**Air-powered hand rehabilitation glove with table unit**

**Who and why**
- For people whose left hand is weak or stiff after a stroke, exercising at home.
- Sold online by a consumer health brand. Returns come from poor fit, leaks and snagged hoses.

**What it must do**
- Close and open all five digits. Index, middle and ring finger curl at least 130° in total, thumb and little finger 100°; all open fully straight.
- Lift a limp finger, taken as 50 g at the nail.
- Close or open fully within 5 s.
- Let the user leave any digit out.
- Allow a pinch of the thumb against each finger.
- Leave most of the palm bare.

**Fit, size and mass**
- Medium hand: fingers 18 to 20 mm wide, little finger 16 to 18, thumb 20 to 22; wrist 160 to 170 mm round.
- At most 150 g for the glove with its hose, 650 g for the set.
- Table unit within 150 × 150 × 65 mm, hose connector included.

**Power and connections**
- USB-C, 5 V, at most 2 A. Draws no more than 7 W and runs 2.5 h on a charge.
- 3.5 mm jack for the brand's trigger glove.

**Safety and handling**
- Home medical use, IEC 60601-1-11. Loss of power releases the hand; stop works without software.
- Survives a 20 N tug on the hose and a 1 m drop in its parcel.

**Business**
- 20,000 sets a year.
- Sells at about 150 dollars; factory cost aim 45 dollars.
- The maker is a general appliance and soft-goods firm: electronics assembly, sewing, machining, sheet metal, plastics and rubber moulding, printing for trials, and the usual suppliers of textiles, pumps, valves, tube and batteries.

---

**What the hand asks for**

The hard case is opening, not closing. A limp long finger, palm down, hangs 50 g at the nail, about 67 mm from the first bending joint: 0.05 × 9.81 × 0.067 = 0.033 N m. The actuator's own weight brings that to about 0.036 N m. Closing has gravity on its side but must still push at full curl.

The 150 g limit decides what may sit on the hand. A small pump weighs 65 g and a 2.5 hour battery 98 g, so these two alone would break it. They go into the table unit, at the end of 1.2 m of hose.

**Pushing and pulling with one skin**

The actuators lie on the backs of the digits, which leaves the palm free. A flat bladder there would push a finger closed but could not pull it open; it would need springs, and closing would then have to fight them. A bellows does both: pressure spreads its folds, vacuum stacks them. Its underside is tied to the cloth at short steps, so lengthening becomes curling, about a line in the cloth.

The folds have a crest radius of 7.8 mm and a root radius of 4 mm. To the middle of the 0.4 mm skin that is a mean diameter of 11.4 mm, or 102 mm². At +90 kPa they push 9.2 N, at −50 kPa they pull 5.1 N. The axis stands 9.3 mm above the cloth, which gives 0.085 N m closing and 0.047 N m opening. I estimate that the folds take 0.036 N m at 30° a group and 0.004 at 4° back, so 0.050 and 0.044 remain. The thumb and little finger curl obliquely to their feet and keep 0.042, but their levers are shorter. If the crests lay right on the cloth, with a 7.8 mm lever, opening would keep only 0.036 N m and have no margin.

Five groups bend on each long finger, four on the thumb and little finger, each from 4° back to 30° forward. That gives 150° and 120°.

The skin needs an elastomer. LDPE is about three times as stiff and would use up all the closing torque at full curl. I specify an olefin TPE for blown boots, 40 Shore D. The parts list files the bellows under LDPE with this grade beside it, and the grade rules. Pressure bends a 3 mm flank to 0.09 × 3² / (2 × 0.4²) = 2.5 MPa; my estimate at full curl is up to 9 MPa, against a strength of 18.

**One air line, five digits**

Leaving digits out could be done with a solenoid and a hose for each. Five more solenoids at 17 g add 85 g, and four more hoses about 20 g each. That takes a 560 g set to some 725 g, over the limit and dearer. So one hose feeds a flat distributor on the wrist, and a bought medical stopcock with a 22 mm handle stands behind each bellows. The price is that all open digits get the same pressure.

A one-way stopcock would keep the air in a shut bellows, and a weak hand can't pull itself free. So these are three-way ones, whose third port is a plain hole: when shut, they open the bellows to the room. The usual plug has 1.8 mm ports, which reach 19 + 19 = 38° and so close every port at 45°. These plugs are ordered with ports flared to 2.8 mm. They reach 30 + 19 = 49°, so at every angle the bellows opens to the line, the room or both. Four short tubes leave the distributor's front; the thumb's leaves the rear and loops round.

**Holding bellows to cloth**

Sewing through the bellows would leak. Instead HDPE feet are tacked to the glove, and 27 hoops clip over plain lands between the fold groups and snap onto the feet. A cap holds each end. No hoop or cap holds air, so none has to seal. One foot serves both inlet and tip caps, simply turned round.

At 20,000 sets there are 540,000 hoops, so they are injection moulded, with draft and open throats. The bellows are extrusion blown. A parison hangs straight, so the two curved groups that fan the fingers out on the back of the hand are blown apart as elbows and butt-welded on; the thumb needs none. A soft TPE bush welded to the inlet grips the stopcock's barb inside its cap, so a worn stopcock can be pulled out and replaced. Index, middle and ring finger share one straight blowing, one stall back and one pocket, which saves tools.

The back's panels are cut on steel-rule dies with their firm direction along each digit, because they carry the 9.2 N thrust back. Pockets and wraps are laminate heat-set on lasts. The pockets measure 18 mm inside, 16.5 for the little finger and 20 for the thumb, and stretch to the top of the range. A 15 mm strap crosses the palm, and elastic bands pass under the finger roots. A 25 mm hook strap closes the wrist.

**The wrist and the tugged hose**

The distributor is polycarbonate, welded shut and trapped in a 58 × 29 × 10 mm ABS housing. Its rear overhangs the cuff. Sewn only at the cuff it would lever on its front stitches, so a webbing pad runs under nearly all of it and 12 mm ahead, where it is box-stitched to the wrap.

**The table unit**

One diaphragm pump gives pressure and vacuum: two three-way valves choose whether its outlet or its inlet reaches the glove. A third valve, open at rest, vents the line when current fails. Spring valves limit it to +90 and −55 kPa. The pump can reach 100 kPa, so I proof the air block and distributor at 110.

Pump, two valves and logic draw 4.5 + 1.8 + 0.4 = 6.7 W. The pack holds 3.7 V × 5.2 Ah = 19.2 Wh, or 2.7 h at 7 W. A full pack and USB-C give more than 3.7 V, so the controller pulses the pump: it is on for 80% of the time on the pack and 50% on USB-C. Only the start key sets the latch that feeds pump and valves; the stop key drops it without the controller.

The ABS shells have 2.2 mm sides with 2° of draft. The pump lies in foam sleeves, ribs from above hold the air block and pump head, and a foam pad presses on the valves. Leads end in plugs on the main board, and a 120 mm cable joins it to the panel. The hose plug is an acetal bayonet with an O-ring and a quarter turn.

**Putting it together**

All cloth is sewn first, then the bare feet and the housing base are tacked on. Each bellows is welded and leak-tested bare, gets its caps, hoops and stopcock, and snaps onto its feet. The distributor lies loose while its tubes go on; then the housing cover is glued. The unit is built up in the lower shell and closed with four screws from below. The rubber feet cover these, so service means peeling them off.

**Check against the brief**

- Curl and opening: met by geometry, 150° and 120°, with 20° and 16° past straight. Near that end a foot can press the thumb or index bellows aside; wear there is to be tested.
- Limp finger: met by calculation, 0.043 N m against 0.036 on the worst long finger. The margin is thin.
- Stroke in 5 s: to be tested. The pump's 4 l/min is chosen for it, but falls as the pressure rises.
- Leaving digits out: met, with a stopcock for each of the five.
- Pinch: missed for the little finger, where I estimate the thumb stops 17 mm short. By the same estimate it reaches the other three. At equal curl thumb and finger pass each other, so the finger closes first with the thumb shut, and then the thumb is opened and closes onto it. Whether the finger stays curled while the thumb fills has to be tested. The glove must hold the thumb's root further across the palm; how far has to be worked out without losing the other pinches.
- Bare palm: met. Down its middle, 50 mm lie bare between the wrist wrap and the 15 mm strap.
- Fit: to be tested on wearers.
- Leaks and snags: only the bare bellows get a leak test, so one for the finished air line has to be added. The thumb's tube loops free behind the housing and could catch; a keeper for it isn't in the model yet.
- Mass: estimated at 135 g and 560 g; to be weighed.
- Unit size: met, 135 × 135 × 58.4 mm over plug, feet and keys.
- Supply, 7 W and 2.5 h: met by calculation, the 7 W as a mean over the pump's pulses, and with 2.7 h at 7 W. That run is for a new pack with its full 5.2 Ah; how long an aged one lasts, and how much more capacity it needs, must be worked out before release. At the pack's nominal 3.7 V the set draws 6.7 W with the pump always on, and 3.6 + 1.8 + 0.4 = 5.8 W with it pulsed. Always on, it would draw 7.9 W on a full pack at 4.2 V and 9.9 W on USB-C at 5 V. The pump's current follows its load and the valves' follows the voltage. With the pump pulsed, pump, valves and logic take 4.09 + 2.32 + 0.45 = 6.86 W on a full pack and 3.04 + 3.29 + 0.54 = 6.87 W on USB-C. During each pulse USB-C gives 6.08 + 3.29 + 0.54 = 9.91 W, or 1.98 A of the 2 A allowed. Both margins are thin, so the mean draw and the peak current are to be measured, and the stroke has to be tested at that power. On USB-C each valve takes 1.6 W against its rated 0.9, so the controller must pulse the valves too, unless a sum of their coil heat clears them. The jack has its place on the main board and its opening.
- Release on power loss: met by geometry. Open digits vent through the third valve, shut ones through their own stopcocks. That a stopcock left halfway traps no air has to be tested.
- Stop without software: met by the latch. IEC 60601-1-11: to be tested.
- 20 N tug and parcel drop: to be tested.
- Cost: not costed. The whole set has to be priced against the 45 dollars. The shared bellows and feet, the single air line and the bought stopcocks serve it. The special ports of the stopcocks are still to be priced.

The push is gentle, about 1.3 N at a straight fingertip. The life of the folds, the set they take and how thin they blow still need a rig and a tool trial.

**The thumb still misses the little finger**

The new hold for the thumb's root isn't yet in the model that follows. It holds up the glove's release, because the brief asks for a pinch against each finger.

design.py (build123d, millimetres) builds the pieces and their assembly, and ends with product, the parts list, where each made piece names the folder of its shop programs. Its other words: bodies: what moves as one, the first standing still; joins: how the copies of a body hold; joints: a tree, each at 0 in the pose drawn; stops: copies that meet at the end of a range; order: each copy with the way it comes from, and how far; show: about six seconds of the product at work; stands: false if it is held, hung or bolted down; mounted: what a wall, door or bench holds; slings: cloth or cord fast to two bodies; yearly: how many are made in a year; spec: the ratings, loads, sizes and flows of such a product; drives: what moves each axis; tools: tool points with their payload; harnesses: wires and cables with their ends, holds and runs, cut to length. Part 1 of 2:

FILE: design.py
"""Pneumatic rehabilitation glove, left hand, with its table unit. The fingers point to -x, the thumb lies at +y."""
import math
from functools import cache

from build123d import *


DRAFT = 1

# Bellows: all the groups that bend a digit are one straight blowing with a blind tip, and a plain land under each hoop
# The two groups that lie curved on the back of the hand are blown apart as an elbow, because a parison hangs straight
BELLOWS_GRADE = "olefin TPE for blown boots, 40 Shore D, modulus 60 to 80 MPa, tensile strength 18 MPa and 500% at break at least"
CREST_R, FOLDS = 7.8, 4
ROOT_R, SKIN, LAND_T, LAND_RAMP = 4, 0.4, 0.5, 1  # the parison stretches less in a land, whose bore takes nothing but an elbow's neck
CREST_ROUND, ROOT_ROUND = 0.32, 0.15  # radii, as shares of a fold's pitch; a sharp crest would crack
ELBOW_BEND_R, KNOB_R, KNOB_L = 5, 5.3, 3.6  # the knob is the blind end, which the tip cap holds
NECK_L, NECK_CONE, NECK_SPIGOT = 2, (2.8, 0.8), (3.4, 3.2)  # an elbow's necks before trimming, with their radii at root and end; they centre it in bush and straight bellows

# Hoops, caps and their feet, about the bellows' axis: x toward the fingertip, z away from the cloth
HOOP_W, HOOP_R, AXIS_H, BACK_T = 4.6, 7.1, 9.3, 1.5
TOE_L, TOE_T, FOOT_W, FOOT_END_R = 6.5, 1.1, 15, 50
CAP_TOES = (10, 5)  # under the cap, under the folds
LEG_T, LEG_GAP, LEG_ROOT, HOOK, CLIP_PLAY, CLIP_DRAFT = 1.1, 1, 3.2, 0.6, 0.05, 0.6
THROAT, SEAT_W, SEAT_T = 7.2, 5, 1.6  # a hoop clips over its land through the throat, and the foot's seat closes it below
OVERTRAVEL = 0.15  # a hoop or cap can be pressed this far below its place, so that its hooks pass the ledges of its foot
WHIP_X, WHIP_GROOVE_W, WHIP_GROOVE_H = 3.8, 1, 0.4  # the groove across a cap foot's ribs
LEG_Y = HOOP_R - LEG_T
TIP_L, INLET_L, LEAD_IN = 8.5, 9.5, 0.3
CROWN_W, CROWN_H, SHOULDER_H, HOOP_EDGE = 6.5, 6.7, 1, 0.7
RECESS_R, BUSH_R, BUSH_BOSS_R, BUSH_SEAT, BUSH_MOUTH = 5, 4.8, 2.9, 7, INLET_L + 1
BUSH_BORE = 3.5  # the barb stretches it by 14%, and by 34% at its crest

# Forms of a group: length along the axis, bend toward the palm. STACKED are the elbows that fan the fingers out on the back of the hand
# OPEN is the index's longer elbow. All groups that work are blown straight, so the vented index lies straight too, and only air curls it
EXTENSION, FLEXION = 4, 30  # of one group; five give a long finger 20 back and 150 forward, four the thumb and the little finger 16 and 120
LONG, SHORT, STACKED, OPEN = (14.8, 0), (13.6, 0), (12.3, -10), (18, -11)

# Stopcock, bought to order; about the crossing of plug and passage. Shut, it opens the bellows to the room
COCK_BACK, BARREL_R, BARREL_TOP, BARREL_LOW, SEAT_LOW = 11.5, 4.3, 4.5, -6, -4
PLUG_R, PLUG_GRIP, AIR_D, RETAINER_R, RETAINER_T = 2.75, 0.04, 1.8, 3, 1.2
PORT_MOUTH_D = 2.8  # the plug's ports flare, so that they overlap those of the body halfway and never shut the bellows in
STUB_L = INLET_L + COCK_BACK - BUSH_MOUTH
HANDLE_L, HANDLE_W, HANDLE_H, HANDLE_TOP, HUB_R, LUG_ANGLE, LUG_H = 22, 3, 3.5, 9.5, 4.6, 40, 2
BARB_L, BARB_D, BARB_CREST, BARB_AT = 7, 4, 4.7, 4.5
TUBE_D, TUBE_BORE, TUBE_SWELL = 5.5, 3.5, 0.9

# Manifold, about the middle of its front edge: x toward the forearm
MANIFOLD_W, MANIFOLD_L, MANIFOLD_T, MANIFOLD_WALL = 58, 29, 10, 1.5
BAY_L, BAY_W, BAY_MOUTH = 22, 17, 33
PORT_PITCH, COLLAR_D, COLLAR_L = 15, 5, 1.2
GALLERY_INSET, GALLERY_WALL, GALLERY_PLAY, SPIGOT_H = 1.9, 1.2, 0.15, 0.6
TACKS = [(4, -7), (4, 4), (4, 15), (15, 0), (22, -21), (22, 21)]  # three go through pad and cuff, and three hold the pad, two of them under the rear barbs
CUFF_PAD_T, CUFF_PAD_LAP, CUFF_PAD_Y = 1, 12, (-10, 24)  # the pad runs on ahead of the manifold, from y to y
GALLERY_H = MANIFOLD_T / 2 - MANIFOLD_WALL
MANIFOLD = Pos(0, 0.3, 90) * Rot(0, 0, -11) * Rot(8, 0, 0)
FRONT_PORTS = {d: Pos(0, (k - 1.5) * PORT_PITCH) * Rot(0, 0, 180) for k, d in enumerate(("little", "ring", "middle", "index"))}
PORTS = {**FRONT_PORTS, "thumb": Pos(MANIFOLD_L, 1.5 * PORT_PITCH), "supply": Pos(MANIFOLD_L, -1.5 * PORT_PITCH)}
THUMB_LOOP, HOSE_DROP = [(51, 17, 90.5), (57, 26.5, 83.5), (50, 38, 73.5), (25, 44.5, 67)], [(60, -43, 72), (80, -74, 32), (104, -93, 9)]

# Cloth
POCKET_T, WRAP_T = 1, 2
STALL_W, FLANGE_W, FLARE_R, FLARE_L = 22, 4.5, 1, 1.2
LONG_STALL, SHORT_STALL, THUMB_STALL = 51, 48, 40
LONG_KNUCKLE, SHORT_KNUCKLE = 2.5 * LONG[0], 2 * SHORT[0]  # from the last hoop on the metacarpal to the stall
FINGER_D, LITTLE_D, THUMB_D = 18, 16.5, 20  # inside the pockets, before they stretch
FINGER_BAND, THUMB_BAND = (16, FINGER_D + 1.5), (19, THUMB_D + 1.5)  # length and inside diameter
STAY_W, STAY_LAP, STAY_T = 10, 15, 0.3
STITCH_PITCH, STITCH_W, STITCH_IN, SEAM_IN, THREAD = 2.1, 0.8, 1, 3, 0.3  # the overedge loops cover the cut edge; the needle row inside them holds
ZIGZAG_W, ZIGZAGS, CROSS_ZIGZAGS = 3, 6, 16
HEM_R = 2
SEAM_X, PALM_X, CUFF_X, RIM_Z, CROWN_Z = -86, -20, 13, 65, 89
BINDING_W, BINDING_T = 6, 0.8
WRIST_ROWS = [(PALM_X, -21, 45, 86), (-9, -21.7, 42.5, 87), (2, -22, 38.5, 87.5), (CUFF_X, -22, 33, 86)]  # x, from y, to y, top before the pad flattens it
KNUCKLE_ROWS = [(SEAM_X, -28, 63), (-76, -26.5, 62), (-65, -24, 59), (-54, -22, 55), (-43, -21, 51)]  # x, from y, to y; the top follows the feet
PALM_H = 24
STRAP_X, STRAP_W, STRAP_Z, STRAP_LAP, HOOK_TAPE_L, HOOK_TAPE_T = -77.5, 15, 56.5, (-20, 30), 40, 1  # the strap laps its tongue from y to y
STRAP_ROOT, TONGUE_ROOT, STRAP_SEWN = (61.9, 9, 0), (-23, 10, 55), 10  # y at the wrap's rim, the rim's slant, and the lean of the end that is sewn on
TAB_X, TAB_Y, TAB_W, TAB_ROOT = -19, 34, 25, 10

# Digits: where the second hoop stands, the side that the elbow bends to, and each group's form
MIDDLE = Pos(-92.5, 26.3, 97) * Rot(0, 0, 180.4) * Rot(0, -10, 0) * Rot(-10, 0, 0)
RING = MIDDLE * Pos(-6.4, 22.4) * Rot(0, 0, 5.2)
CREASE = RING * Pos(0, 11, -AXIS_H) * Rot(-17, 0, 0)
DIGITS = {
    "thumb": (Pos(-58, 64.8, 44) * Rot(0, 0, 164.5) * Rot(0, 15, 0) * Rot(103, 0, 0), 0, [SHORT] * 5),
    "index": (Pos(-81.4, 52.2, 95.8) * Rot(0, 0, 175.5) * Rot(0, -7, 0) * Rot(6, 0, 0), -72, [OPEN] * 2 + [LONG] * 5),
    "middle": (MIDDLE, -35, [STACKED] * 2 + [LONG] * 5),
    "ring": (RING, -42, [STACKED] * 2 + [LONG] * 5),
    "little": (CREASE * Pos(-3.5, 13, AXIS_H) * Rot(0, 0, 12), -40, [STACKED] * 2 + [SHORT] * 4),
}
FINGERS = list(DIGITS)[1:]
LONG_FINGERS = FINGERS[:3]
ROOT = {d: 1 if d == "thumb" else 2 for d in DIGITS}  # the last hoop that lies on the metacarpal; the groups beyond it bend
COCK_ROLL = {"thumb": 0, "index": 0, "middle": 28, "ring": 8, "little": 45}
SHUT = "index"
CURL_SKEW = {"thumb": -15, "index": -2, "middle": 7, "ring": -1, "little": 18}  # the feet sit this far rolled on their fingers, which set the plane of the curl

# Table unit, about the middle of its underside; it stands at the far end of the hose
UNIT_L, UNIT_W, UNIT_H, UNIT_R, UNIT_EDGE, UNIT_DRAFT = 135, 115, 54, 28, 5, 2
WALL, SIDE_T, TOP_T, RIB, SPLIT_Z, LIP_H, LIP_PLAY, RIM_T, FOOT_H = 2, 2.2, 2.6, 1.5, 27, 1.5, 0.2, 1.05, 3
UNIT = Pos(135, 110, FOOT_H)
BOSS_D, PILOT_D, PILOT_L, CLEAR_D, POST_D, WELL_D = 5.8, 2.3, 8.8, 3.2, 9, 6
CASE_SCREWS = [(-43, -45), (43, -45), (-52, 39.5), (52, 39.5)]
PUMP_X, PUMP_Z, MOTOR_D, HEAD_D, MOTOR_Y, HEAD_Y, NOZZLE_Y, NOZZLE_PITCH = 40, 18, 24.4, 27, -38, -7, 18, 12
SADDLE_Y, SADDLE_R, SADDLE_W, SLEEVE_T, SLEEVE_L = -24, 14, 12, 2.5, 18
HEAD_SEAT_Y, HEAD_SEAT_R, HEAD_SLEEVE_T = 6, 15, 2
SADDLE_SCREWS = [(PUMP_X + s * 19.5, SADDLE_Y) for s in (-1, 1)]
SOLENOID_W, SOLENOID_H, SOLENOID_L, SOLENOID_Y = 15, 13, 28, -2
SOLENOID_X = [-19.5 + 16 * k for k in range(3)]  # suction, pressure, vent
SOLENOID_Z = WALL + SOLENOID_H / 2
BRACKET_SCREWS = [(-31, -9.5), (23.4, -9.5)]
BATTERY_X, BATTERY_Y, BATTERY_W, BATTERY_L, BATTERY_H, PAD_T = -52, -3, 19, 68, 37, 3
PAD_SQUEEZED = 2
BRACKET_Z, BRACKET_T = WALL + SOLENOID_H + PAD_SQUEEZED, 3.6
BLOCK_X, BLOCK_W, BLOCK_H, BLOCK_Y, BLOCK_D = -3.5, 46, 33, -39.5, 6
SOCKET_D, SOCKET_Y, NOSE_L, GRIP_L, BAYONET_W, BAYONET_T, BAYONET_R = 7.5, -53.2, 11.5, 13, 3, 1.7, 6.5
BAYONET_RAMP_L, BAYONET_RAMP_H = 1, 0.4  # the lugs' lead-in under the wall, which leans inward by its draft
PLUG_FLANGE_R, PLUG_WAIST, WING_X, WING_SPAN = 9, 4, 8, 18
DETENT_R, DETENT_D, DETENT_H, LEAF_W, LEAF_T = 17, 2.6, 0.8, 4, 1.2
SENSOR_X, SENSOR_Y, SENSOR_Z, SENSOR_H, SENSOR_PORT_D, SENSOR_PORT_L, SENSOR_TUBE_L = -17, 10, 29, 3.5, 3.13, 3.5, 7.5
SENSOR_PORTS = [(0.67, 3.07), (-0.9, -3.12)]  # upright ports of the XGZP6897D: glove, room
RELIEF_X, VACUUM_RELIEF_X, TAP_BOSS_H = 11, -3, 4
VOLTS = 3.7
BOARD_T, MAIN_Z, PANEL_Z = 1.6, 22.7, 43.4
MAIN_BOARD, PANEL_BOARD = (-39, 2, 25, 54.7), (-38, -37, 38, 29)  # from x, y to x, y
MAIN_SCREWS = [(-35, 49), (-35, 7), (16, 30)]
PANEL_SCREWS = [(-33, 24), (33, 24), (-21, -32), (21, -32)]
USB_X, SWITCH_X, JACK_X, JACK_Y = -23, -7, 8, 48.3
JACK_PEGS = [(JACK_X, JACK_Y - 2.25), (JACK_X, JACK_Y + 4.75)]
KEY_D, KEY_PITCH, KEY_Y, KEYS = 9, 14, -20, 5  # stop, mode, start, minus, plus
DISPLAY_W, DISPLAY_H, DISPLAY_Y, FILM_T, FILM_INSET = 51.5, 20, 10, 0.5, 8
COIL, COIL_R, COIL_PITCH, COIL_TURNS = Pos(135, -42, TUBE_D / 2), 44, 6.2, 3.5  # the hose lies coiled on the table
SOCKET = UNIT * Pos(0, -UNIT_W / 2, SPLIT_Z) * Rot(0, 0, -90)


@cache
def lands(digit):
    """The places of a bellows' lands, with the elbow in the plane XZ."""
    chain = [Location()]
    for length, bend in DIGITS[digit][2]:
        chain.append(chain[-1] * Pos(length / 2) * Rot(0, bend, 0) * Pos(length / 2))
    return chain


@cache
def stations(digit):
    """The places of a digit's inlet cap, hoops and tip cap."""
    second, side, _ = DIGITS[digit]
    return [second * Rot(side, 0, 0) * lands(digit)[2].inverse() * land * Rot(-side, 0, 0) for land in lands(digit)]


def cloth(digit, k):
    """The underside of the cloth beneath station k."""
    return stations(digit)[k] * Pos(0, 0, -AXIS_H - BACK_T)


def cock(digit):
    return stations(digit)[0] * Pos(-INLET_L - COCK_BACK) * Rot(COCK_ROLL[digit], 0, 0)


def point(place, x=0, y=0, z=0):
    return (place * Pos(x, y, z)).position


def way(place, x=0, y=0, z=0):
    return point(place, x, y, z) - place.position


def slope(length, angle=DRAFT):
    return length * math.tan(math.radians(angle))


def spun(points, axis=Axis.X):
    """The solid of a half section: (x, r) about X, or (r, z) about Z."""
    with BuildPart() as part:
        with BuildSketch(Plane.XY if axis == Axis.X else Plane.XZ):
            Polygon(*points, align=None)
        revolve(axis=axis)
    return part.part


# Actuators


@cache
def fold(pitch, inset):
    """One fold from groove to groove, with a round root and crest."""
    crest, root = CREST_ROUND * pitch, ROOT_ROUND * pitch
    low, rise = Vector(0, ROOT_R + root), Vector(pitch / 2, CREST_R - crest - ROOT_R - root)
    flank = math.degrees(math.atan2(rise.Y, rise.X) + math.asin((crest + root) / rise.length))
    with BuildPart() as part:
        with BuildSketch():
            with BuildLine():
                near, far = CenterArc(low, root + inset, -90, flank), CenterArc(low + (pitch, 0), root + inset, -90, -flank)
                top = CenterArc(low + rise, crest - inset, 90 + flank, -2 * flank)
                Line(near @ 1, top @ 0)
                Line(top @ 1, far @ 1)
                Polyline(far @ 0, (pitch, 0), (0, 0), near @ 0)
            make_face()
        revolve(axis=Axis.X)
    return part.part


def fold_group(posture, inset):
    """The folds that follow a land; an elbow turns in the grooves between them."""
    length, bend = posture
    count = FOLDS - (posture == STACKED)  # the skin doesn't reach into four in so short a cavity
    half, turn, centre = math.radians(abs(bend) / 2), bend / (count - 1), Pos(0, 0, math.copysign(ELBOW_BEND_R, -bend))
    pitch = ((length - HOOP_W) * math.cos(half) - 2 * ELBOW_BEND_R * math.sin(half)) / sum(math.cos(math.radians(k * turn - bend / 2)) for k in range(count))
    place, solids = Pos(HOOP_W / 2), []
    for k in range(count):
        if k and bend:
            solids.append(place * Solid.revolve(Face(Wire.make_circle(ROOT_R - inset, Plane.YZ)), abs(turn), Axis(centre.position, (0, bend, 0))))
            place *= centre * Rot(0, turn, 0) * centre.inverse()
        solids.append(place * fold(pitch, inset))
        place *= Pos(pitch)
    return solids


def blowing(digit, k):
    """The first and the last land of the blowing that has group k."""
    weld = 0 if digit == "thumb" else ROOT[digit]
    return (0, weld) if k < weld else (weld, len(DIGITS[digit][2]))


def is_elbow(digit, k):
    return DIGITS[digit][2][k][1] != 0


def welding_faces(digit):
    """The shoulders at an elbow's rear and front end, x pointing out of it."""
    return lands(digit)[0] * Pos(-HOOP_W / 2) * Rot(0, 0, 180), lands(digit)[ROOT[digit]]


def bellows_body(digit, first, last, inside=False):
    """A bellows' outer form, or the air in it, from one land to another."""
    skin, wall, end, at = SKIN * inside, LAND_T * inside, HOOP_W / 2, lands(digit)
    shoulder = wall if is_elbow(digit, first) else 0
    with BuildPart() as part:
        for k in range(first, last + 1):
            rear = [(-end, skin), (LAND_RAMP - end, wall)] if k > first else [(0 if k else shoulder - end, wall)]
            front = [(end - LAND_RAMP, wall), (end, skin)] if k < last else [(end if k == len(at) - 1 else -shoulder, wall)]
            add(at[k] * spun([(rear[0][0], 0), *[(x, ROOT_R - t) for x, t in rear + front], (front[-1][0], 0)]))
            if k < last:
                add([at[k] * solid for solid in fold_group(DIGITS[digit][2][k], skin)])
        if is_elbow(digit, first):
            for face, (root, lip) in zip(welding_faces(digit), (NECK_CONE, NECK_SPIGOT)):
                add(face * spun([(-LAND_RAMP, 0), (-LAND_RAMP, root - wall), (0, root - wall), (NECK_L, lip - wall), (NECK_L, 0)]))
        if last == len(at) - 1:
            neck, tip = end + CLIP_PLAY + wall, end + KNOB_L - wall
            knob = spun([(end, 0), (end, ROOT_R - wall), (neck, ROOT_R - wall), (neck, KNOB_R - wall), (tip, KNOB_R - wall), (tip, 0)])
            add(at[-1] * knob.fillet(0.7 - wall, knob.edges().filter_by(GeomType.CIRCLE).sort_by(SortBy.RADIUS)[-2:]))
    return part.part


def make_bellows(digit, first, last):
    """An elbow, or a length of a straight bellows, about its second land. The straight blowing is drawn in lengths only so that each follows its link: its wall runs on unbroken"""
    here = lands(digit)[first + 1].inverse()
    with BuildPart() as part:
        with Locations(here):
            add(bellows_body(digit, first, last))
            add(bellows_body(digit, first, last, inside=True), mode=Mode.SUBTRACT)
        if is_elbow(digit, first):  # two parallel knives open the necks, just clear of the shoulders
            for face, inward in zip(welding_faces(digit), (1, -1)):
                split(bisect_by=Plane(point(here * face, CLIP_PLAY, 0, -ROOT_R), z_dir=(inward, 0, 0)))
    return part.part


# A digit that has the piece, and its first and last land there. Index, middle and ring finger share one mould
BELLOWS = {"Open bellows": ("index", 0, 2), "Stacked bellows": ("middle", 0, 2), "Long bellows": ("middle", 3, 4), "Long bellows tip": ("middle", 6, 7),
           "Thumb bellows": ("thumb", 0, 1), "Short bellows": ("little", 3, 4), "Short bellows tip": ("little", 5, 6)}


def bellows_lengths(digit):
    """The name of each piece of a digit's bellows, by its first group."""
    groups = DIGITS[digit][2]
    root, size = {SHORT: "Thumb", OPEN: "Open", STACKED: "Stacked"}[groups[0]], "Long" if groups[-1] == LONG else "Short"
    return {0: f"{root} bellows", **{k: f"{size} bellows" for k in range(ROOT[digit], len(groups) - 1)}, len(groups) - 1: f"{size} bellows tip"}


def bellows_places(name):
    return [stations(d)[k + 1] * Rot(DIGITS[d][1], 0, 0) for d in DIGITS for k, length in bellows_lengths(d).items() if length == name]


def arch(x):
    """The section of hoops and caps, with a flat along its crown."""
    with BuildSketch(Plane.YZ.offset(x)) as sketch:
        with BuildLine():
            Polyline((-HOOP_R, SHOULDER_H), (-HOOP_R, OVERTRAVEL - HOOP_R), (HOOP_R, OVERTRAVEL - HOOP_R), (HOOP_R, SHOULDER_H))
            for side in (-1, 1):
                TangentArc((side * HOOP_R, SHOULDER_H), (side * CROWN_W / 2, CROWN_H), tangent=(0, 1))
            Line((CROWN_W / 2, CROWN_H), (-CROWN_W / 2, CROWN_H))
        make_face()
    return sketch.sketch


def with_legs(body, parting):
    """Two slits free the arch's legs, whose hooks snap under the waist of a foot"""
    catch, low = TOE_T - AXIS_H - CLIP_PLAY, CLIP_PLAY - AXIS_H
    with BuildPart() as part:
        with BuildSketch(Plane.YZ.offset(parting)) as legs:
            Polygon((HOOP_R, -LEG_ROOT), (LEG_Y, -LEG_ROOT), (LEG_Y, catch), (LEG_Y - HOOK - CLIP_PLAY, catch), (LEG_Y - HOOK - CLIP_PLAY, catch - 0.25), (LEG_Y + CLIP_PLAY, low), (HOOP_R, low), align=None)
            mirror(about=Plane.YZ)
        with BuildSketch(Plane.YZ.offset(parting)) as slits:
            with Locations((0, -LEG_ROOT - HOOP_R)):
                with GridLocations(2 * LEG_Y - LEG_GAP, 0, 2, 1):
                    SlotOverall(2 * HOOP_R, LEG_GAP, rotation=90)
        add(body)
        for reach in (end - parting for end in (-HOOP_W / 2, HOOP_W / 2) if end != parting):
            extrude(slits.sketch, amount=3 * reach, dir=(1, 0, 0), taper=-CLIP_DRAFT, mode=Mode.SUBTRACT)
            extrude(legs.sketch, amount=reach, dir=(1, 0, 0), taper=CLIP_DRAFT)
    return part.part


def make_hoop_foot(rear=TOE_L, front=TOE_L, seat=True):
    """Tacked to the cloth through both toes; the ribs along its edges keep the hoop's legs between them, and its seat carries the bellows' land."""
    with BuildPart() as part:
        with BuildSketch(Plane.XY.offset(-AXIS_H)):
            Rectangle(FOOT_END_R, FOOT_W)
            for x in (FOOT_END_R - rear, front - FOOT_END_R):
                with Locations((x, 0)):
                    Circle(FOOT_END_R, mode=Mode.INTERSECT)
            with GridLocations(0, 2 * (LEG_Y - CLIP_PLAY) + FOOT_W, 1, 2):
                Rectangle(HOOP_W + 4 * CLIP_PLAY, FOOT_W, mode=Mode.SUBTRACT)
        extrude(amount=AXIS_H - HOOP_R)
        with BuildSketch(Plane.XY.offset(TOE_T - AXIS_H)):
            with GridLocations(2 * rear + HOOP_W - 1, 0, 2, 1):
                RectangleRounded(2 * rear, 2 * LEG_Y, 2.5)
        extrude(amount=AXIS_H, mode=Mode.SUBTRACT)
        with BuildSketch(Plane.XY.offset(TOE_T - AXIS_H)):
            with GridLocations(0, 2 * (LEG_Y - HOOK - 4 * CLIP_PLAY) + FOOT_W, 1, 2):
                Rectangle(HOOP_W + 4 * CLIP_PLAY, FOOT_W)
        extrude(amount=-TOE_T, mode=Mode.SUBTRACT)
        if seat:
            add(rib(0, 0, SEAT_T, SEAT_W, -HOOP_R, 0.5 - ROOT_R))
            Cylinder(ROOT_R, HOOP_W, rotation=(0, 90, 0), mode=Mode.SUBTRACT)
    return part.part


def make_cap_foot():
    """The cap bears on the ribs of the long toe, and a groove across them sinks the toe stitch below it."""
    with BuildPart() as part:
        add(make_hoop_foot(*CAP_TOES, seat=False))
        with BuildSketch(Plane.XY.offset(-HOOP_R)):
            with Locations((-WHIP_X, 0)):
                Rectangle(WHIP_GROOVE_W, FOOT_W)
        extrude(amount=-WHIP_GROOVE_H, mode=Mode.SUBTRACT)
    return part.part


def land_seat(side, reach=0.0):
    """Half section of the seat of a bellows' land, from its mouth inward; it closes on the land by its draft."""
    mouth = HOOP_W / 2 - LEAD_IN
    radius = ROOT_R + slope(mouth + reach, CLIP_DRAFT) - 0.02
    return [(side * HOOP_W / 2, 0), (side * HOOP_W / 2, radius + LEAD_IN), (side * mouth, radius), (-side * reach, ROOT_R - 0.02)]


def throat(side, depth):
    """The slot through which a hoop or tip cap goes over its land, from that face inward"""
    with BuildPart() as part:
        with BuildSketch(Plane.YZ.offset(side * HOOP_W / 2)):
            half = [(THROAT / 2, 0), (THROAT / 2, -LEG_ROOT), (ROOT_R, -HOOP_R), (ROOT_R, -AXIS_H)]
            Polygon(*[(-y, z) for y, z in half], *half[::-1], align=None)
        extrude(amount=-side * depth, dir=(1, 0, 0), taper=CLIP_DRAFT)
    return part.part


def make_hoop():
    with BuildPart() as part:
        extrude(arch(0), amount=HOOP_W / 2, both=True, taper=CLIP_DRAFT)
        fillet([edge for k in (0, -1) for edge in part.faces().sort_by(Axis.X)[k].edges().sort_by(Axis.Z)[1:]], HOOP_EDGE)
        add([spun(land_seat(-1) + land_seat(1)[2::-1]), throat(-1, HOOP_W / 2), throat(1, HOOP_W / 2)], mode=Mode.SUBTRACT)
    return with_legs(part.part, 0)


def knob_pocket(depth=AXIS_H):
    """The room of the bellows' knob in the tip cap, open below"""
    r, length = KNOB_R + 0.1, KNOB_L + 0.2
    with BuildPart() as part:
        with BuildSketch(Plane.XY.offset(r + 1)):
            with Locations((HOOP_W / 2 + length / 2 + slope(r), 0)):
                Rectangle(length, 4 * r)
        extrude(amount=-r - 1 - depth, taper=-DRAFT)
        with BuildSketch(Plane.YZ):
            with BuildLine():
                top = CenterArc((0, 0), r, DRAFT, 180 - 2 * DRAFT)
                Polyline(top @ 1, (-r - slope(depth), -depth), (r + slope(depth), -depth), top @ 0)
            make_face()
        extrude(amount=TIP_L, mode=Mode.INTERSECT)
    return part.part


def make_tip_cap():
    """It clips over the last land like a hoop: the folds push on its rear face, and under vacuum the knob pulls on its front one."""
    with BuildPart() as part:
        extrude(arch(-HOOP_W / 2), amount=TIP_L + HOOP_W, taper=CLIP_DRAFT)
        split(bisect_by=Plane((TIP_L, 0, 0), z_dir=(1, 0, slope(1, 8))), keep=Keep.BOTTOM)
        fillet(part.faces().sort_by(Axis.X)[-1].edges().sort_by(Axis.Z)[1:], 1.5)
        add([spun([*land_seat(-1, HOOP_W), (HOOP_W, 0)]), throat(-1, HOOP_W + 1), knob_pocket()], mode=Mode.SUBTRACT)
    return with_legs(part.part, -HOOP_W / 2)


def make_inlet_cap():
    """A closed ring, which squeezes the bush onto the stopcock's barb like a ferrule."""
    with BuildPart() as part:
        extrude(arch(HOOP_W / 2), amount=-INLET_L - HOOP_W / 2, taper=CLIP_DRAFT)
        fillet(part.faces().sort_by(Axis.X)[0].edges().sort_by(Axis.Z)[1:], HOOP_EDGE)
        recess = [(-BUSH_SEAT, RECESS_R), (-INLET_L, RECESS_R + slope(INLET_L - BUSH_SEAT)), (-INLET_L, 0)]
        add(spun([*land_seat(1, BUSH_SEAT), *recess]), mode=Mode.SUBTRACT)
    return with_legs(part.part, HOOP_W / 2)


def make_inlet_bush():
    """Olefin TPE of 75 Shore A, butt-welded to the bellows; its cone snaps through the inlet cap. Between cap and barb its wall is squeezed by 11% along the shank and 27% at the crest."""
    bore, face = BUSH_BORE / 2, -HOOP_W / 2
    outside = [(face, ROOT_R), (-BUSH_SEAT, ROOT_R + slope(BUSH_SEAT + face, CLIP_DRAFT)), (-BUSH_SEAT, BUSH_R), (-BUSH_SEAT - 0.6, BUSH_R - 0.05), (-INLET_L, BUSH_BOSS_R + 0.1), (-BUSH_MOUTH, BUSH_BOSS_R)]
    return spun([*outside, (-BUSH_MOUTH, bore + 0.4), (0.4 - BUSH_MOUTH, bore - slope(BARB_L / 2, CLIP_DRAFT)), (face - 1.2, bore + slope(BARB_L / 2, CLIP_DRAFT)), (face, ROOT_R - 1)])


# Stopcocks, tubes and manifold


def barb(start):
    """Half section of a barb for tube of 3.5 to 4 bore."""
    return [(start, BARB_D / 2), (start + BARB_AT, BARB_D / 2), (start + BARB_AT, BARB_CREST / 2), (start + BARB_L, BARB_D / 2), (start + BARB_L, 0)]


def air_bore(inner, outer):
    """A cored passage along X, with draft toward its mouth."""
    return spun([(inner, 0), (inner, AIR_D / 2), (outer, AIR_D / 2 + slope(abs(outer - inner), 0.55)), (outer, 0)])


def sector(start, angle, radius):
    with BuildPart() as part:
        with BuildSketch(Plane.XZ.rotated((0, 0, start))):
            with Locations((0, BARREL_TOP - LUG_H)):
                Rectangle(radius, LUG_H + 0.5, align=Align.MIN)
        revolve(axis=Axis.Z, revolution_arc=angle)
    return part.part


def make_stopcock_body():
    with BuildPart() as part:
        add(spun([(0, BARREL_LOW), (BARREL_R + slope(BARREL_LOW), BARREL_LOW), (BARREL_R, 0), (BARREL_R - slope(BARREL_TOP), BARREL_TOP), (0, BARREL_TOP)], Axis.Z))
        add(spun([(1, 0), (1, BARB_D / 2 + 0.3), (STUB_L, BARB_D / 2 + 0.2), *barb(STUB_L)]))
        add(spun([(1, 0), (1, BARB_D / 2), *barb(BARREL_R)[1:]]), rotation=(0, 0, 180))
        seat = [(PLUG_R + slope(SEAT_LOW), SEAT_LOW), (PLUG_R + slope(BARREL_TOP - LEAD_IN), BARREL_TOP - LEAD_IN), (PLUG_R + 0.4, BARREL_TOP)]
        add(spun([(0, BARREL_LOW), (PLUG_R + 0.45, BARREL_LOW), (PLUG_R + 0.4, SEAT_LOW), *seat, (0, BARREL_TOP)], Axis.Z), mode=Mode.SUBTRACT)
        add([air_bore(1, STUB_L + BARB_L), air_bore(-1, -BARREL_R - BARB_L), Rot(0, 0, -90) * air_bore(1, BARREL_R + 1)], mode=Mode.SUBTRACT)  # bellows, tube, room
        add([sector(a - LUG_ANGLE / 2, 90 + LUG_ANGLE, HUB_R) for a in (0, 180)], mode=Mode.SUBTRACT)  # tracks of the stop lugs
    return part.part


def make_stopcock_plug():
    r, under, catch = PLUG_R + PLUG_GRIP, BARREL_TOP + 0.1, SEAT_LOW - 0.15
    with BuildPart() as part:
        for z, inset in ((HANDLE_TOP - HANDLE_H, 0), (HANDLE_TOP, slope(HANDLE_H))):
            with BuildSketch(Plane.XY.offset(z)):
                SlotOverall(HANDLE_L - 2 * inset, HANDLE_W - 2 * inset)
                Circle(HUB_R - inset)
                fillet([v for v in vertices() if abs(v.X) < HUB_R and 1 < abs(v.Y) < 2], 3 + inset)
        loft(ruled=True)
        fillet(part.faces().sort_by(Axis.Z)[-1].edges(), 0.7)
        stem = [(RETAINER_R, catch - RETAINER_T), (RETAINER_R, catch), (r + slope(catch), catch), (r + slope(under), under)]
        add(spun([(0, catch - RETAINER_T), *stem, (HUB_R - 0.2, under), (HUB_R - 0.1, HANDLE_TOP - HANDLE_H), (0, HANDLE_TOP - HANDLE_H)], Axis.Z))
        with Locations((0, 0, 0.1)):
            add([sector(a - LUG_ANGLE / 2, LUG_ANGLE, BARREL_R) for a in (90, 270)])
        add(spun([(0, 2.6), (1.3, 2.6), (1.4, 6), (2.3, 6.6), (2.4, HANDLE_TOP), (0, HANDLE_TOP)], Axis.Z), mode=Mode.SUBTRACT)
        port = [(1.4, AIR_D / 2), (2.3, PORT_MOUTH_D / 2), (BARREL_R, PORT_MOUTH_D / 2), (BARREL_R, 0)]
        add(spun([(-x, radius) for x, radius in port[::-1]] + port), mode=Mode.SUBTRACT)
        add(spun([(0.3, 0), (0.3, 0.7), *port[1:]]), rotation=(0, 0, 90), mode=Mode.SUBTRACT)  # this port meets the bellows when the handle is shut
    return part.part


def make_tube(digit):
    return soft_tube(MANIFOLD * PORTS[digit] * Pos(COLLAR_L), THUMB_LOOP if digit == "thumb" else [], cock(digit) * Rot(0, 0, 180) * Pos(BARREL_R))


def make_glove_hose():
    coil = [point(COIL * Rot(0, 0, 45 * k), 0, -COIL_R - max(12 - 6 * k, 0), 0.5 + COIL_PITCH * k / 8) for k in range(int(8 * COIL_TURNS))]
    return soft_tube(MANIFOLD * PORTS["supply"] * Pos(COLLAR_L), [*HOSE_DROP, *coil], SOCKET * Pos(GRIP_L))


def soft_tube(a, through, b):
    """A cut length of soft tube as it lies, swollen over its two barbs."""
    swell = [(0, 0.15), (BARB_AT - 2, 0.15), (BARB_AT - 0.5, TUBE_SWELL / 2), (BARB_AT + 0.5, TUBE_SWELL / 2), (BARB_L, 0)]
    sleeve = spun([(x, TUBE_D / 2 + r) for x, r in swell] + [(x, TUBE_BORE / 2 + r) for x, r in swell[::-1]])
    path = Edge.make_spline([point(a, BARB_L), *map(Vector, through), point(b, BARB_L)], [way(a, 1), way(b, -1)], scale=False)
    with BuildPart() as part:
        with BuildSketch(Plane(point(a, BARB_L), x_dir=way(a, y=1), z_dir=way(a, 1))):
            Circle(TUBE_D / 2)
            Circle(TUBE_BORE / 2, mode=Mode.SUBTRACT)
        stretches = math.ceil(path.length / 150)
        sweep(path=[path.trim(k / stretches, (k + 1) / stretches) for k in range(stretches)])
        add([a * sleeve, b * sleeve])
    return part.part


def manifold_outline(inset, z):
    half = [(0, MANIFOLD_W / 2), (MANIFOLD_L, MANIFOLD_W / 2), (MANIFOLD_L, BAY_MOUTH / 2), (BAY_L, BAY_W / 2)]
    with BuildSketch(Plane.XY.offset(z)) as sketch:
        Polygon(*[(x, -y) for x, y in half], *half[::-1], align=None)
        if inset:
            offset(amount=-inset, kind=Kind.INTERSECTION)
        fillet(vertices(), max(3.5 - inset, 0.8))
    return sketch.sketch


def manifold_block(inset, z0, z1, radius=0):
    """The manifold's outline from z0 to z1, narrowing by the draft, with its far edge rounded."""
    with BuildPart() as part:
        loft([manifold_outline(inset, z0), manifold_outline(inset + slope(abs(z1 - z0), 1.5), z1)], ruled=True)
        if radius:
            fillet(part.faces().sort_by(Axis.Z)[-1 if z1 > z0 else 0].edges(), radius)
    return part.part


def port_notches():
    r = COLLAR_D / 2 + 0.1
    return [port * spun([(-GALLERY_INSET, 0), (-GALLERY_INSET, r), (1, r), (1, 0)]) for port in PORTS.values()]


def manifold_shell(side):
    with BuildPart() as part:
        add(manifold_block(0, 0, side * MANIFOLD_T / 2, 2))
        add(manifold_block(MANIFOLD_WALL, 0, side * (GALLERY_H + GALLERY_PLAY), 0.5), mode=Mode.SUBTRACT)
        add(port_notches(), mode=Mode.SUBTRACT)
    return part.part


def make_manifold_cover():
    return manifold_shell(1)


def make_manifold_base():
    with BuildPart() as part:
        add(manifold_shell(-1))
        with Locations(*[(x, y, -GALLERY_H) for x, y in TACKS]):  # sewn on like buttons, with the thread sunk
            Box(1.2, 4, 1, mode=Mode.SUBTRACT)
            with GridLocations(0, 4, 1, 2):
                Cylinder(0.8, 4, mode=Mode.SUBTRACT)
    return part.part


def cuff_pad_side(side, lap_y):
    rear, edge = MANIFOLD_L - 0.5, side * (MANIFOLD_W / 2 - 0.5)
    return [(-CUFF_PAD_LAP, lap_y, 2), (1, lap_y, 1), (4, edge, 2), (rear, edge, 3), (rear, side * BAY_MOUTH / 2, 3), (BAY_L - 0.5, side * BAY_W / 2, 3)]


CUFF_PAD = cuff_pad_side(-1, CUFF_PAD_Y[0]) + cuff_pad_side(1, CUFF_PAD_Y[1])[::-1]


def make_manifold_pad():
    """Coated webbing under the whole manifold, box-stitched to the wrap ahead of the binding: a tug on the hose lifts it with the box, and pulls along that seam"""
    return panel(CUFF_PAD, thickness=CUFF_PAD_T)


def make_distributor():
    """The clear gallery inside the manifold, with its six barbs."""
    floor, rim, inner = GALLERY_WALL - GALLERY_H, GALLERY_H - GALLERY_WALL, GALLERY_INSET + GALLERY_WALL
    with BuildPart() as part:
        add([manifold_block(GALLERY_INSET, 0, -GALLERY_H, 0.5), manifold_block(GALLERY_INSET, 0, rim)])
        spigot, passage = spun([(-inner + 0.3, 0), (-inner + 0.3, BARB_D / 2), (-MANIFOLD_WALL, BARB_D / 2), (-MANIFOLD_WALL, COLLAR_D / 2), (COLLAR_L, COLLAR_D / 2), *barb(COLLAR_L)]), air_bore(-inner - 0.5, COLLAR_L + BARB_L)
        add([port * spigot for port in PORTS.values()])
        add([manifold_block(inner, rim, floor), *[port * passage for port in PORTS.values()]], mode=Mode.SUBTRACT)
    return part.part


def make_distributor_lid():
    rim = GALLERY_H - GALLERY_WALL
    with BuildPart() as part:
        add(manifold_block(GALLERY_INSET + 0.1, rim, GALLERY_H, 0.4))
        add(manifold_block(GALLERY_INSET + GALLERY_WALL + 0.1, rim, rim - SPIGOT_H))
    return part.part


# Cloth. The blue back is sewn from a knuckle panel and a stall panel for each digit, with a stay tape across their seam
# Pockets and wraps are laminate that is heat-set on a last
# A pattern is an outline of (x, y) or (x, y, radius), and its bends: (point on the line, heading of what bends down, angle, inner radius)


def flat(outline):
    with BuildSketch() as sketch:
        Polygon(*[corner[:2] for corner in outline], align=None)
        for x, y, *radius in outline:
            if radius:
                fillet(vertices().sort_by_distance((x, y, 0))[0], radius[0])
    return sketch.sketch


def allowance(angle, radius, thickness=BACK_T):
    return math.radians(angle) * (radius + thickness / 2)


def folded(blank, bends, thickness=BACK_T):
    for at, heading, angle, radius in bends[::-1]:
        width = allowance(angle, radius, thickness)
        place = Pos(*at) * Rot(0, 0, heading) * Pos(-width / 2, 0, -radius)
        local = place.inverse() * blank
        near, far = split(local, Plane.YZ, Keep.BOTTOM), split(local, Plane.YZ.offset(width), Keep.TOP)
        with BuildPart() as part:
            add([place * near, place * Rot(0, angle, 0) * Pos(-width) * far])
            revolve([place * f for f in near.faces().filter_by(Axis.X) if abs(f.center().X) < 0.001], Axis(place.position, way(place, y=1)), angle)
        blank = part.part
    return blank


def panel(outline, bends=(), thickness=BACK_T):
    with BuildPart() as part:
        extrude(flat(outline), amount=thickness, dir=(0, 0, 1))
    return folded(part.part, bends, thickness)


def on_seam(digit, y):
    """Where the line y of a knuckle panel meets the black wrap."""
    place = cloth(digit, 2)
    return (SEAM_X - point(place, 0, y, BACK_T / 2).X) / way(place, 1).X, y


EDGE = STALL_W / 2


def stall_outline(length, edge=EDGE, start=(0, 0)):
    tip = length - EDGE + edge
    return [(start[0], -edge), (tip, -edge, edge - 0.5), (tip, edge, edge - 0.5), (start[1], edge)]


PATTERNS = {
    "Long stall back": (stall_outline(LONG_STALL), []),
    "Short stall back": (stall_outline(SHORT_STALL), []),
    "Thumb stall back": (stall_outline(THUMB_STALL), []),
    "Index knuckle": ([on_seam("index", -EDGE), (LONG_KNUCKLE, -EDGE), (LONG_KNUCKLE, EDGE), (31, EDGE, 2), (31.5, 15), on_seam("index", 13.2)], []),
    "Middle knuckle": ([on_seam("middle", -EDGE), (LONG_KNUCKLE, -EDGE), (LONG_KNUCKLE, EDGE), on_seam("middle", EDGE)], []),
    "Ring knuckle": ([on_seam("ring", -11.2), (27, -13.8), (26.5, -EDGE, 2), (LONG_KNUCKLE, -EDGE), (LONG_KNUCKLE, EDGE), on_seam("ring", EDGE)], []),
    "Little knuckle": ([on_seam("little", -12.7), (17.5, -16.5), (17, -EDGE, 3), (SHORT_KNUCKLE, -EDGE), (SHORT_KNUCKLE, EDGE), on_seam("little", EDGE)], []),
    "Thumb knuckle": ([(-29, -28), (2, -28, 3), (2, -EDGE), (SHORT_KNUCKLE, -EDGE), (SHORT_KNUCKLE, EDGE), (14, EDGE), (9, 14.5), (6, 26.5, 2), (-30, 16.8), (-26.7, 4.5)],
                      [((-15, -13), -90, 77, HEM_R), ((-15, 10.9), 105, 103, HEM_R)]),
}
WEBS = {"index": (6, 29), "middle": (20, 21), "ring": (24, 17), "little": (15, 4)}  # from there on each side of a knuckle panel is a free edge


def make_thumb_knuckle():
    return panel(*PATTERNS["Thumb knuckle"])


def make_index_knuckle():
    return panel(*PATTERNS["Index knuckle"])


def make_middle_knuckle():
    return panel(*PATTERNS["Middle knuckle"])


def make_ring_knuckle():
    return panel(*PATTERNS["Ring knuckle"])


def make_little_knuckle():
    return panel(*PATTERNS["Little knuckle"])


def make_long_stall_back():
    return panel(*PATTERNS["Long stall back"])


def make_short_stall_back():
    return panel(*PATTERNS["Short stall back"])


def make_thumb_stall_back():
    return panel(*PATTERNS["Thumb stall back"])


def overedge(length, start=(0, 0)):
    """The safety stitch of a stall: a thread chain along the edge, the loops that lie over it, and the needle row through back and flange."""
    centre, endless = length - EDGE, (-length, -length)
    with BuildSketch() as stitches:
        with Locations(*[(centre - k * STITCH_PITCH, 0) for k in range(round((centre - min(start)) / STITCH_PITCH))]):
            Rectangle(STITCH_W, 2 * STALL_W)
        with Locations((centre, 0)):
            with PolarLocations(EDGE, 15, -77, 165):
                Rectangle(EDGE, STITCH_W)
        add(flat(stall_outline(length, EDGE + 2 * THREAD, start)), mode=Mode.INTERSECT)
    with BuildPart() as part:
        extrude(Pos(0, 0, -POCKET_T - THREAD) * stitches.sketch, amount=POCKET_T + BACK_T + 2 * THREAD)
        extrude(Pos(0, 0, THREAD) * flat(stall_outline(length, EDGE + THREAD, start)), amount=BACK_T - 2 * THREAD)
        extrude(Pos(0, 0, -POCKET_T) * flat(stall_outline(length, EDGE, endless)), amount=POCKET_T + BACK_T, mode=Mode.SUBTRACT)
        extrude(flat(stall_outline(length, EDGE - STITCH_IN, endless)), amount=2 * BACK_T, both=True, mode=Mode.SUBTRACT)
        with BuildSketch(Plane.XY.offset(BACK_T)):
            add(flat(stall_outline(length, EDGE - SEAM_IN + THREAD / 2)))
            add(flat(stall_outline(length, EDGE - SEAM_IN - THREAD / 2, endless)), mode=Mode.SUBTRACT)
        extrude(amount=THREAD)
    return part.part


def make_long_seam():
    return overedge(LONG_STALL)


def make_short_seam():
    return overedge(SHORT_STALL)


def make_thumb_seam():
    return overedge(THUMB_STALL, start=(-6, -6))


def make_toe_stitch():
    """Whipped over the toe of the tip cap's foot and through both needle rows, it takes the actuator's lift straight into the pocket"""
    span, floor = 2 * (EDGE - SEAM_IN), -HOOP_R - WHIP_GROOVE_H
    with BuildPart() as part:
        with BuildSketch(Plane.YZ.offset(WHIP_X - STITCH_W / 2)):
            with Locations((0, floor)):
                Rectangle(span + THREAD, THREAD, align=(Align.CENTER, Align.MIN))
                with GridLocations(span, 0, 2, 1):
                    Rectangle(THREAD, floor + AXIS_H + BACK_T + POCKET_T, align=(Align.CENTER, Align.MAX))
        extrude(amount=STITCH_W)
    return part.part


def make_web_seam(digit):
    """The overedge seam runs on along the free edges of a knuckle panel and round its web."""
    back, end = flat(PATTERNS[f"{digit.title()} knuckle"][0]), knuckle_length(digit)
    rim = back.wire()
    with BuildSketch() as free:
        for side, start in zip((-1, 1), WEBS[digit]):
            with Locations(((start + end) / 2, side * EDGE)):
                Rectangle(end - start, STALL_W)
    with BuildSketch() as stitches:
        count = round(rim.length / STITCH_PITCH)
        with Locations(*[Pos(rim @ (k / count)) * Rot(0, 0, rim.tangent_angle_at(k / count)) for k in range(count) if (rim @ (k / count)).X < end - THREAD]):
            Rectangle(STITCH_W, 2 * STITCH_IN)
        with Locations((end, 0)):
            Rectangle(2 * THREAD, STALL_W + 2 * THREAD)
        add(offset(back, 2 * THREAD, mode=Mode.PRIVATE), mode=Mode.INTERSECT)
    chain = offset(back, THREAD)
    with BuildPart() as part:
        extrude(Pos(0, 0, THREAD) * (stitches.sketch & free.sketch), amount=BACK_T, dir=(0, 0, 1))
        extrude(Pos(0, 0, THREAD) * (chain & free.sketch), amount=BACK_T - 2 * THREAD, dir=(0, 0, 1))
        extrude(back, amount=BACK_T, dir=(0, 0, 1), mode=Mode.SUBTRACT)
    return part.part


def make_zigzag(count=ZIGZAGS):
    """The stitch that shows between the actuators, where the blue back meets the black wrap; a longer one closes each cross seam from below."""
    line = [(ZIGZAG_W / 2 * (-1) ** k, (k - count / 2) * STITCH_PITCH / 2) for k in range(count + 1)]
    return panel([(x + STITCH_W, y) for x, y in line] + [(x - STITCH_W, y) for x, y in line[::-1]], thickness=THREAD)


ZIGZAG_PLACES = [cloth(d, 2) * Pos(*on_seam(d, y), BACK_T) for d, y in (("middle", -12.5), ("middle", 11.2), ("ring", 12))]


def make_stay():
    """Woven tape under the seam of knuckle panel and stall back; it laps both and carries the bellows' thrust across"""
    with BuildPart() as part:
        Box(2 * STAY_LAP, STAY_W, STAY_T, align=(Align.CENTER, Align.CENTER, Align.MAX))
    return part.part


def flare_angle(bore):
    """How far the cloth turns from its flange before it goes round a finger."""
    reach = bore / 2 + POCKET_T + FLARE_R
    return 180 - math.degrees(math.atan2(FLARE_L, reach) + math.asin((EDGE - FLANGE_W) / math.hypot(FLARE_L, reach)))

def band_pattern(length, bore):
    """An elastic loop under a finger, from one outward hem round to the other; the needle rows of the stall run on through them"""
    angle = flare_angle(bore)
    flare = allowance(angle, FLARE_R, POCKET_T)
    middle = FLANGE_W + flare + FLARE_L + allowance(angle, bore / 2, POCKET_T)
    bends = [((FLANGE_W + flare / 2, 0), 0, angle, FLARE_R), ((middle, 0), 0, -2 * angle, bore / 2), ((2 * middle - FLANGE_W - flare / 2, 0), 0, angle, FLARE_R)]
    return [(0, -length / 2), (2 * middle, -length / 2), (2 * middle, length / 2), (0, length / 2)], bends, POCKET_T


def strap_pattern(end, root, z):
    """From its round free end across the palm, and up onto the wrap: the strap outside it, the tongue inside"""
    y, slant, lean = root
    corner, skew = allowance(90, HEM_R) / 2, math.copysign(slant, -y)
    fold, rim = Pos(abs(y - end) - HEM_R + corner) * Rot(0, 0, skew), corner + RIM_Z - z - HEM_R

    def at(along, side=0):
        return tuple(point(fold, along, side * STRAP_W / 2))[:2]

    outline = [(0, -STRAP_W / 2, STRAP_W / 2 - 1), at(-corner - 1, -1), at(rim + STRAP_SEWN, -1), at(rim + STRAP_SEWN, 1), at(-corner - 1, 1), (0, STRAP_W / 2, STRAP_W / 2 - 1)]
    return outline, [(at(0), skew, 90, HEM_R)] + [(at(rim), skew, lean, HEM_R)] * bool(lean)


TONGUE_Z = STRAP_Z + HOOK_TAPE_T + BACK_T
STRAP, TONGUE = Pos(STRAP_X, STRAP_LAP[0], STRAP_Z) * Rot(180, 0, -90), Pos(STRAP_X, STRAP_LAP[1], TONGUE_Z) * Rot(180, 0, 90)
PALM_STRAP, PALM_TONGUE = strap_pattern(STRAP_LAP[0], STRAP_ROOT, STRAP_Z), strap_pattern(STRAP_LAP[1], TONGUE_ROOT, TONGUE_Z)


def make_band(length, bore):
    with BuildPart() as part:
        half = finger_section(bore, 0) - finger_section(bore, POCKET_T)
        for side in (-1, 1):
            extrude(Pos(EDGE, 0, POCKET_T) * Rot(0, 0, 90 * side) * half, amount=length / 2, both=True)
    return part.part


def make_palm_strap():
    return panel(*PALM_STRAP)


def make_palm_tongue():
    return panel(*PALM_TONGUE)


def make_strap_hooks():
    """Hook tape on the palm strap; the strap's round end stays free to be pulled"""
    with BuildPart() as part:
        with Locations((STRAP_W / 2, 0, 0)):
            Box(HOOK_TAPE_L, STRAP_W, HOOK_TAPE_T, align=(Align.MIN, Align.CENTER, Align.MAX))
    return part.part


def finger_section(bore, inset):
    """Half of a pocket's outer section across X, or with inset of its last: the flange lies flat under the stall's back, and the cloth bellies out below it."""
    angle, root = flare_angle(bore), Vector(EDGE - FLANGE_W, -POCKET_T - FLARE_R)
    drop = math.sqrt((bore / 2 + POCKET_T + FLARE_R) ** 2 + FLARE_L ** 2 - root.X ** 2)
    with BuildSketch(Plane.YZ) as sketch:
        with BuildLine():
            flare = CenterArc(root, FLARE_R + inset, 90, angle)
            belly = CenterArc((0, root.Y - drop), bore / 2 + POCKET_T - inset, angle - 90, -angle)
            Line(flare @ 1, belly @ 0)
            Polyline(belly @ 1, (0, inset), (EDGE - 0.6 * inset, inset), (EDGE - 0.6 * inset, inset - POCKET_T), flare @ 0)
        make_face()
    return sketch.sketch


def finger_last(length, bore, inset=0.0):
    with BuildPart() as part:
        half = Pos(length - EDGE) * finger_section(bore, inset)
        extrude(half + Pos(2 * (length - EDGE)) * Rot(0, 0, 180) * half, amount=length - EDGE, dir=(-1, 0, 0))
        revolve(half, Axis((length - EDGE, 0, 0), (0, 0, -1)), 180)
    return part.part


def make_pocket(length, bore):
    """The palm side of a stall, with the flange that the seam bites"""
    with BuildPart() as part:
        add(finger_last(length, bore))
        add(finger_last(length, bore, POCKET_T), mode=Mode.SUBTRACT)
    return part.part


def under_foot(digit, x, across):
    """The point of the wrap at x that lies under a finger's foot strip."""
    place = min(stations(digit)[:3], key=lambda p: abs(p.position.X - x))
    start, along = point(place, 0, across, -AXIS_H), way(place, 1)
    spot = start + along * ((x - start.X) / along.X)
    return Vector(x, spot.Y, min(spot.Z, CROWN_Z))


def foot_lines(digit, x):
    """The wrap lies flat under a foot strip, and rounds off behind its end."""
    return (6.5, 0, -6.5) if x < point(stations(digit)[0], -INLET_L - 3).X else (0,)


def under_pad(spot):
    depth = MANIFOLD_T / 2 + CUFF_PAD_T + BINDING_T * (spot.X > CUFF_X - BINDING_W)
    return spot - Vector(0, 0, max((MANIFOLD.inverse() * Pos(spot)).position.Z + depth, 0))


def wrist_curve(x, y0, y1, top, lean=0.0):
    """Half of the wrist's full oval, from rim to rim; lean tilts its crown as the manifold lies, whose pad presses it flat."""
    turns = [math.radians(a) for a in range(180, -1, -20)]
    across = [math.copysign(abs(math.cos(t)) ** 0.8, math.cos(t)) * (y1 - y0) / 2 for t in turns]
    return [under_pad(Vector(x, (y0 + y1) / 2 + y, RIM_Z + (top - RIM_Z + lean * y) * round(math.sin(t), 6) ** 0.8)) for t, y in zip(turns, across)]


@cache
def hand_curves(side):
    if side < 0:
        return [wrist_curve(x, y0, y1, RIM_Z - PALM_H) for x, y0, y1, _ in WRIST_ROWS]
    knuckles = [[Vector(x, y0, RIM_Z), *[under_foot(d, x, y) for d in FINGERS[::-1] for y in foot_lines(d, x)], Vector(x, y1 - 1.2, RIM_Z + 11), Vector(x, y1, RIM_Z)] for x, y0, y1 in KNUCKLE_ROWS]
    return knuckles + [wrist_curve(*row, lean=0.14) for row in WRIST_ROWS]


@cache
def hand_last(side, inset=0.0):
    """The back of the hand (1) or the underside of the wrist (-1), from the plane of the side seams."""
    curves = [Edge.make_spline(points, [Vector(0, 0, side), Vector(0, 0, -side)], scale=False) for points in hand_curves(side)]
    net = [[curve.position_at(k / 40) + curve.tangent_at(k / 40).cross(Vector(side, 0, 0)) * inset for k in range(41)] for curve in curves]
    skin = Face.make_surface_from_array_of_points(net, tol=0.05, min_deg=3, max_deg=3)
    front, *rims, cuff = skin.edges().sort_by(Axis.X)
    chords = [Edge.make_line(arc @ 0, arc @ 1) for arc in (front, cuff)]
    return Solid(Shell([skin, Face(Wire([front, chords[0]])), Face(Wire([cuff, chords[1]])), Face(Wire([*rims, *chords]))]))


def make_wrap(side):
    with BuildPart() as part:
        add(hand_last(side))
        add(hand_last(side, WRAP_T), mode=Mode.SUBTRACT)
    return part.part


def make_cuff_binding():
    with BuildPart() as part:
        add([hand_last(side, -BINDING_T) - hand_last(side) for side in (1, -1)])
        split(bisect_by=Plane.YZ.offset(CUFF_X - BINDING_W))
        with Locations((CUFF_X, WRIST_ROWS[-1][1], RIM_Z)):  # the wrap opens on the little finger's side
            Box(3 * BINDING_W, BINDING_W, 0.6, mode=Mode.SUBTRACT)
    return part.part


def make_wrist_tab():
    """Hook strap, sewn to the back wrap; it crosses the opening and laps the palm wrap's loop face by 70. Its root and its pull tip have no hooks"""
    with BuildPart() as part:
        add([hand_last(side, -BACK_T) - hand_last(side) for side in (1, -1)])
        with BuildSketch(Plane.YZ.offset(TAB_X)):
            Polygon((-TAB_Y, 0), (TAB_Y, 0), (TAB_Y, RIM_Z), (0, RIM_Z + TAB_ROOT), (-TAB_Y, RIM_Z + TAB_ROOT), align=None)
        extrude(amount=TAB_W, mode=Mode.INTERSECT)
    return part.part


def band_place(digit):
    length = (THUMB_BAND if digit == "thumb" else FINGER_BAND)[0]
    return stall_place(digit) * Pos(-length / 2) * Rot(0, 0, 90) * Pos(-EDGE, 0, -POCKET_T)


def knuckle_length(digit):
    return LONG_KNUCKLE if digit in LONG_FINGERS else SHORT_KNUCKLE


def stall_place(digit):
    return cloth(digit, ROOT[digit]) * Pos(knuckle_length(digit))




def unit_plan(inset, z):
    with BuildSketch(Plane.XY.offset(z)) as sketch:
        RectangleRounded(UNIT_L - 2 * inset, UNIT_W - 2 * inset, UNIT_R - inset)
    return sketch.sketch


def tub(inset, z, edge=0):
    """The unit's outline from the split to z."""
    with BuildPart() as part:
        extrude(unit_plan(inset, SPLIT_Z), amount=z - SPLIT_Z, taper=UNIT_DRAFT)
        if edge:
            fillet(part.faces().sort_by(Axis.Z)[-1 if z > SPLIT_Z else 0].edges(), edge)
    return part.part


def pillar(x, y, d, root, end):
    """A round with draft, d across at its free end."""
    return Pos(x, y) * spun([(0, root), (d / 2 + slope(abs(end - root), 0.6), root), (d / 2, end), (0, end)], Axis.Z)


def pilot(x, y, mouth, floor):
    """The cored hole of a 2.9 thread-forming screw."""
    lead = mouth + math.copysign(0.4, floor - mouth)
    return Pos(x, y) * spun([(0, mouth), (PILOT_D / 2 + 0.4, mouth), (PILOT_D / 2, lead), (PILOT_D / 2 - slope(abs(floor - lead), 0.55), floor), (0, floor)], Axis.Z)


def rib(x, y, along_x, along_y, root, end):
    grow = 2 * slope(abs(end - root), 0.6)
    with BuildPart() as part:
        with BuildSketch(Plane((x, y, root))):
            Rectangle(along_x + grow, along_y + grow)
        extrude(amount=end - root, taper=0.6)
    return part.part


def wall_openings(side):
    """The notches in the rim of the upper (1) or lower (-1) shell: bayonet and detents of the hose plug, USB-C, switch and jack."""
    with BuildPart() as part:
        with BuildSketch(Plane.XZ.offset(UNIT_W / 2 - WALL / 2)):
            with Locations((0, SPLIT_Z)):
                Circle(SOCKET_D / 2 + 0.15)
                Rectangle(BAYONET_W + 0.4, 2 * BAYONET_R + 0.4)
                with GridLocations(2 * DETENT_R, 0, 2, 1):
                    Circle(DETENT_D / 2)
        with BuildSketch(Plane.XZ.offset(WALL / 2 - UNIT_W / 2)):
            with Locations((USB_X, MAIN_Z + BOARD_T + 1.6)):
                RectangleRounded(13, 7, 2.3)  # overmould of a USB Type-C plug
            with Locations((SWITCH_X, SPLIT_Z - 0.5)):
                RectangleRounded(9.5, 6, 1)
            with Locations((JACK_X, SPLIT_Z)):
                RectangleRounded(7, 7, 1.5)
        extrude(amount=WALL, both=True)
        split(bisect_by=Plane.XY.offset(SPLIT_Z), keep=Keep.TOP if side > 0 else Keep.BOTTOM)
        extrude([f for f in part.faces().filter_by(Axis.Z) if abs(f.center().Z - SPLIT_Z) < 0.001], amount=LIP_H + 1)
    return part.part


def bayonet_stop(side):
    """A rib inside the wall of the upper (1) or lower (-1) shell, on which a lug of the hose plug ends its quarter turn."""
    root = UNIT_H - WALL if side > 0 else WALL - 0.5
    return rib(side * (RIB / 2 + 0.2 - BAYONET_R), SOCKET_Y - 1.9, RIB, 3, root, SPLIT_Z + side * (BAYONET_W / 2 + 0.05)) & tub(WALL / 2, root, UNIT_EDGE - WALL)


def screw_wells():
    return [pillar(x, y, WELL_D, -1, SPLIT_Z - WALL) for x, y in CASE_SCREWS]


def boss_cores(places, outside, mouth):
    """Tall bosses are cored from outside up to their screw holes, which keeps the pins short."""
    return [pillar(x, y, CLEAR_D, outside, mouth + math.copysign(PILOT_L + WALL, outside - mouth)) for x, y in places]


LOWER_BOSSES = ((SADDLE_SCREWS, PUMP_Z), (BRACKET_SCREWS, BRACKET_Z), (MAIN_SCREWS, MAIN_Z))


def lower_cores():
    return [core for places, z in LOWER_BOSSES for core in boss_cores(places, -1, z)]


def cradle(y, radius):
    """Two ribs under a foam sleeve of the pump."""
    with BuildPart() as part:
        add([rib(PUMP_X, y + s * 5, 2 * radius + 3, RIB, WALL, PUMP_Z - 2) for s in (-1, 1)])
        with Locations((PUMP_X, y, PUMP_Z)):
            Cylinder(radius, SLEEVE_L, rotation=(90, 0, 0), mode=Mode.SUBTRACT)
    return part.part
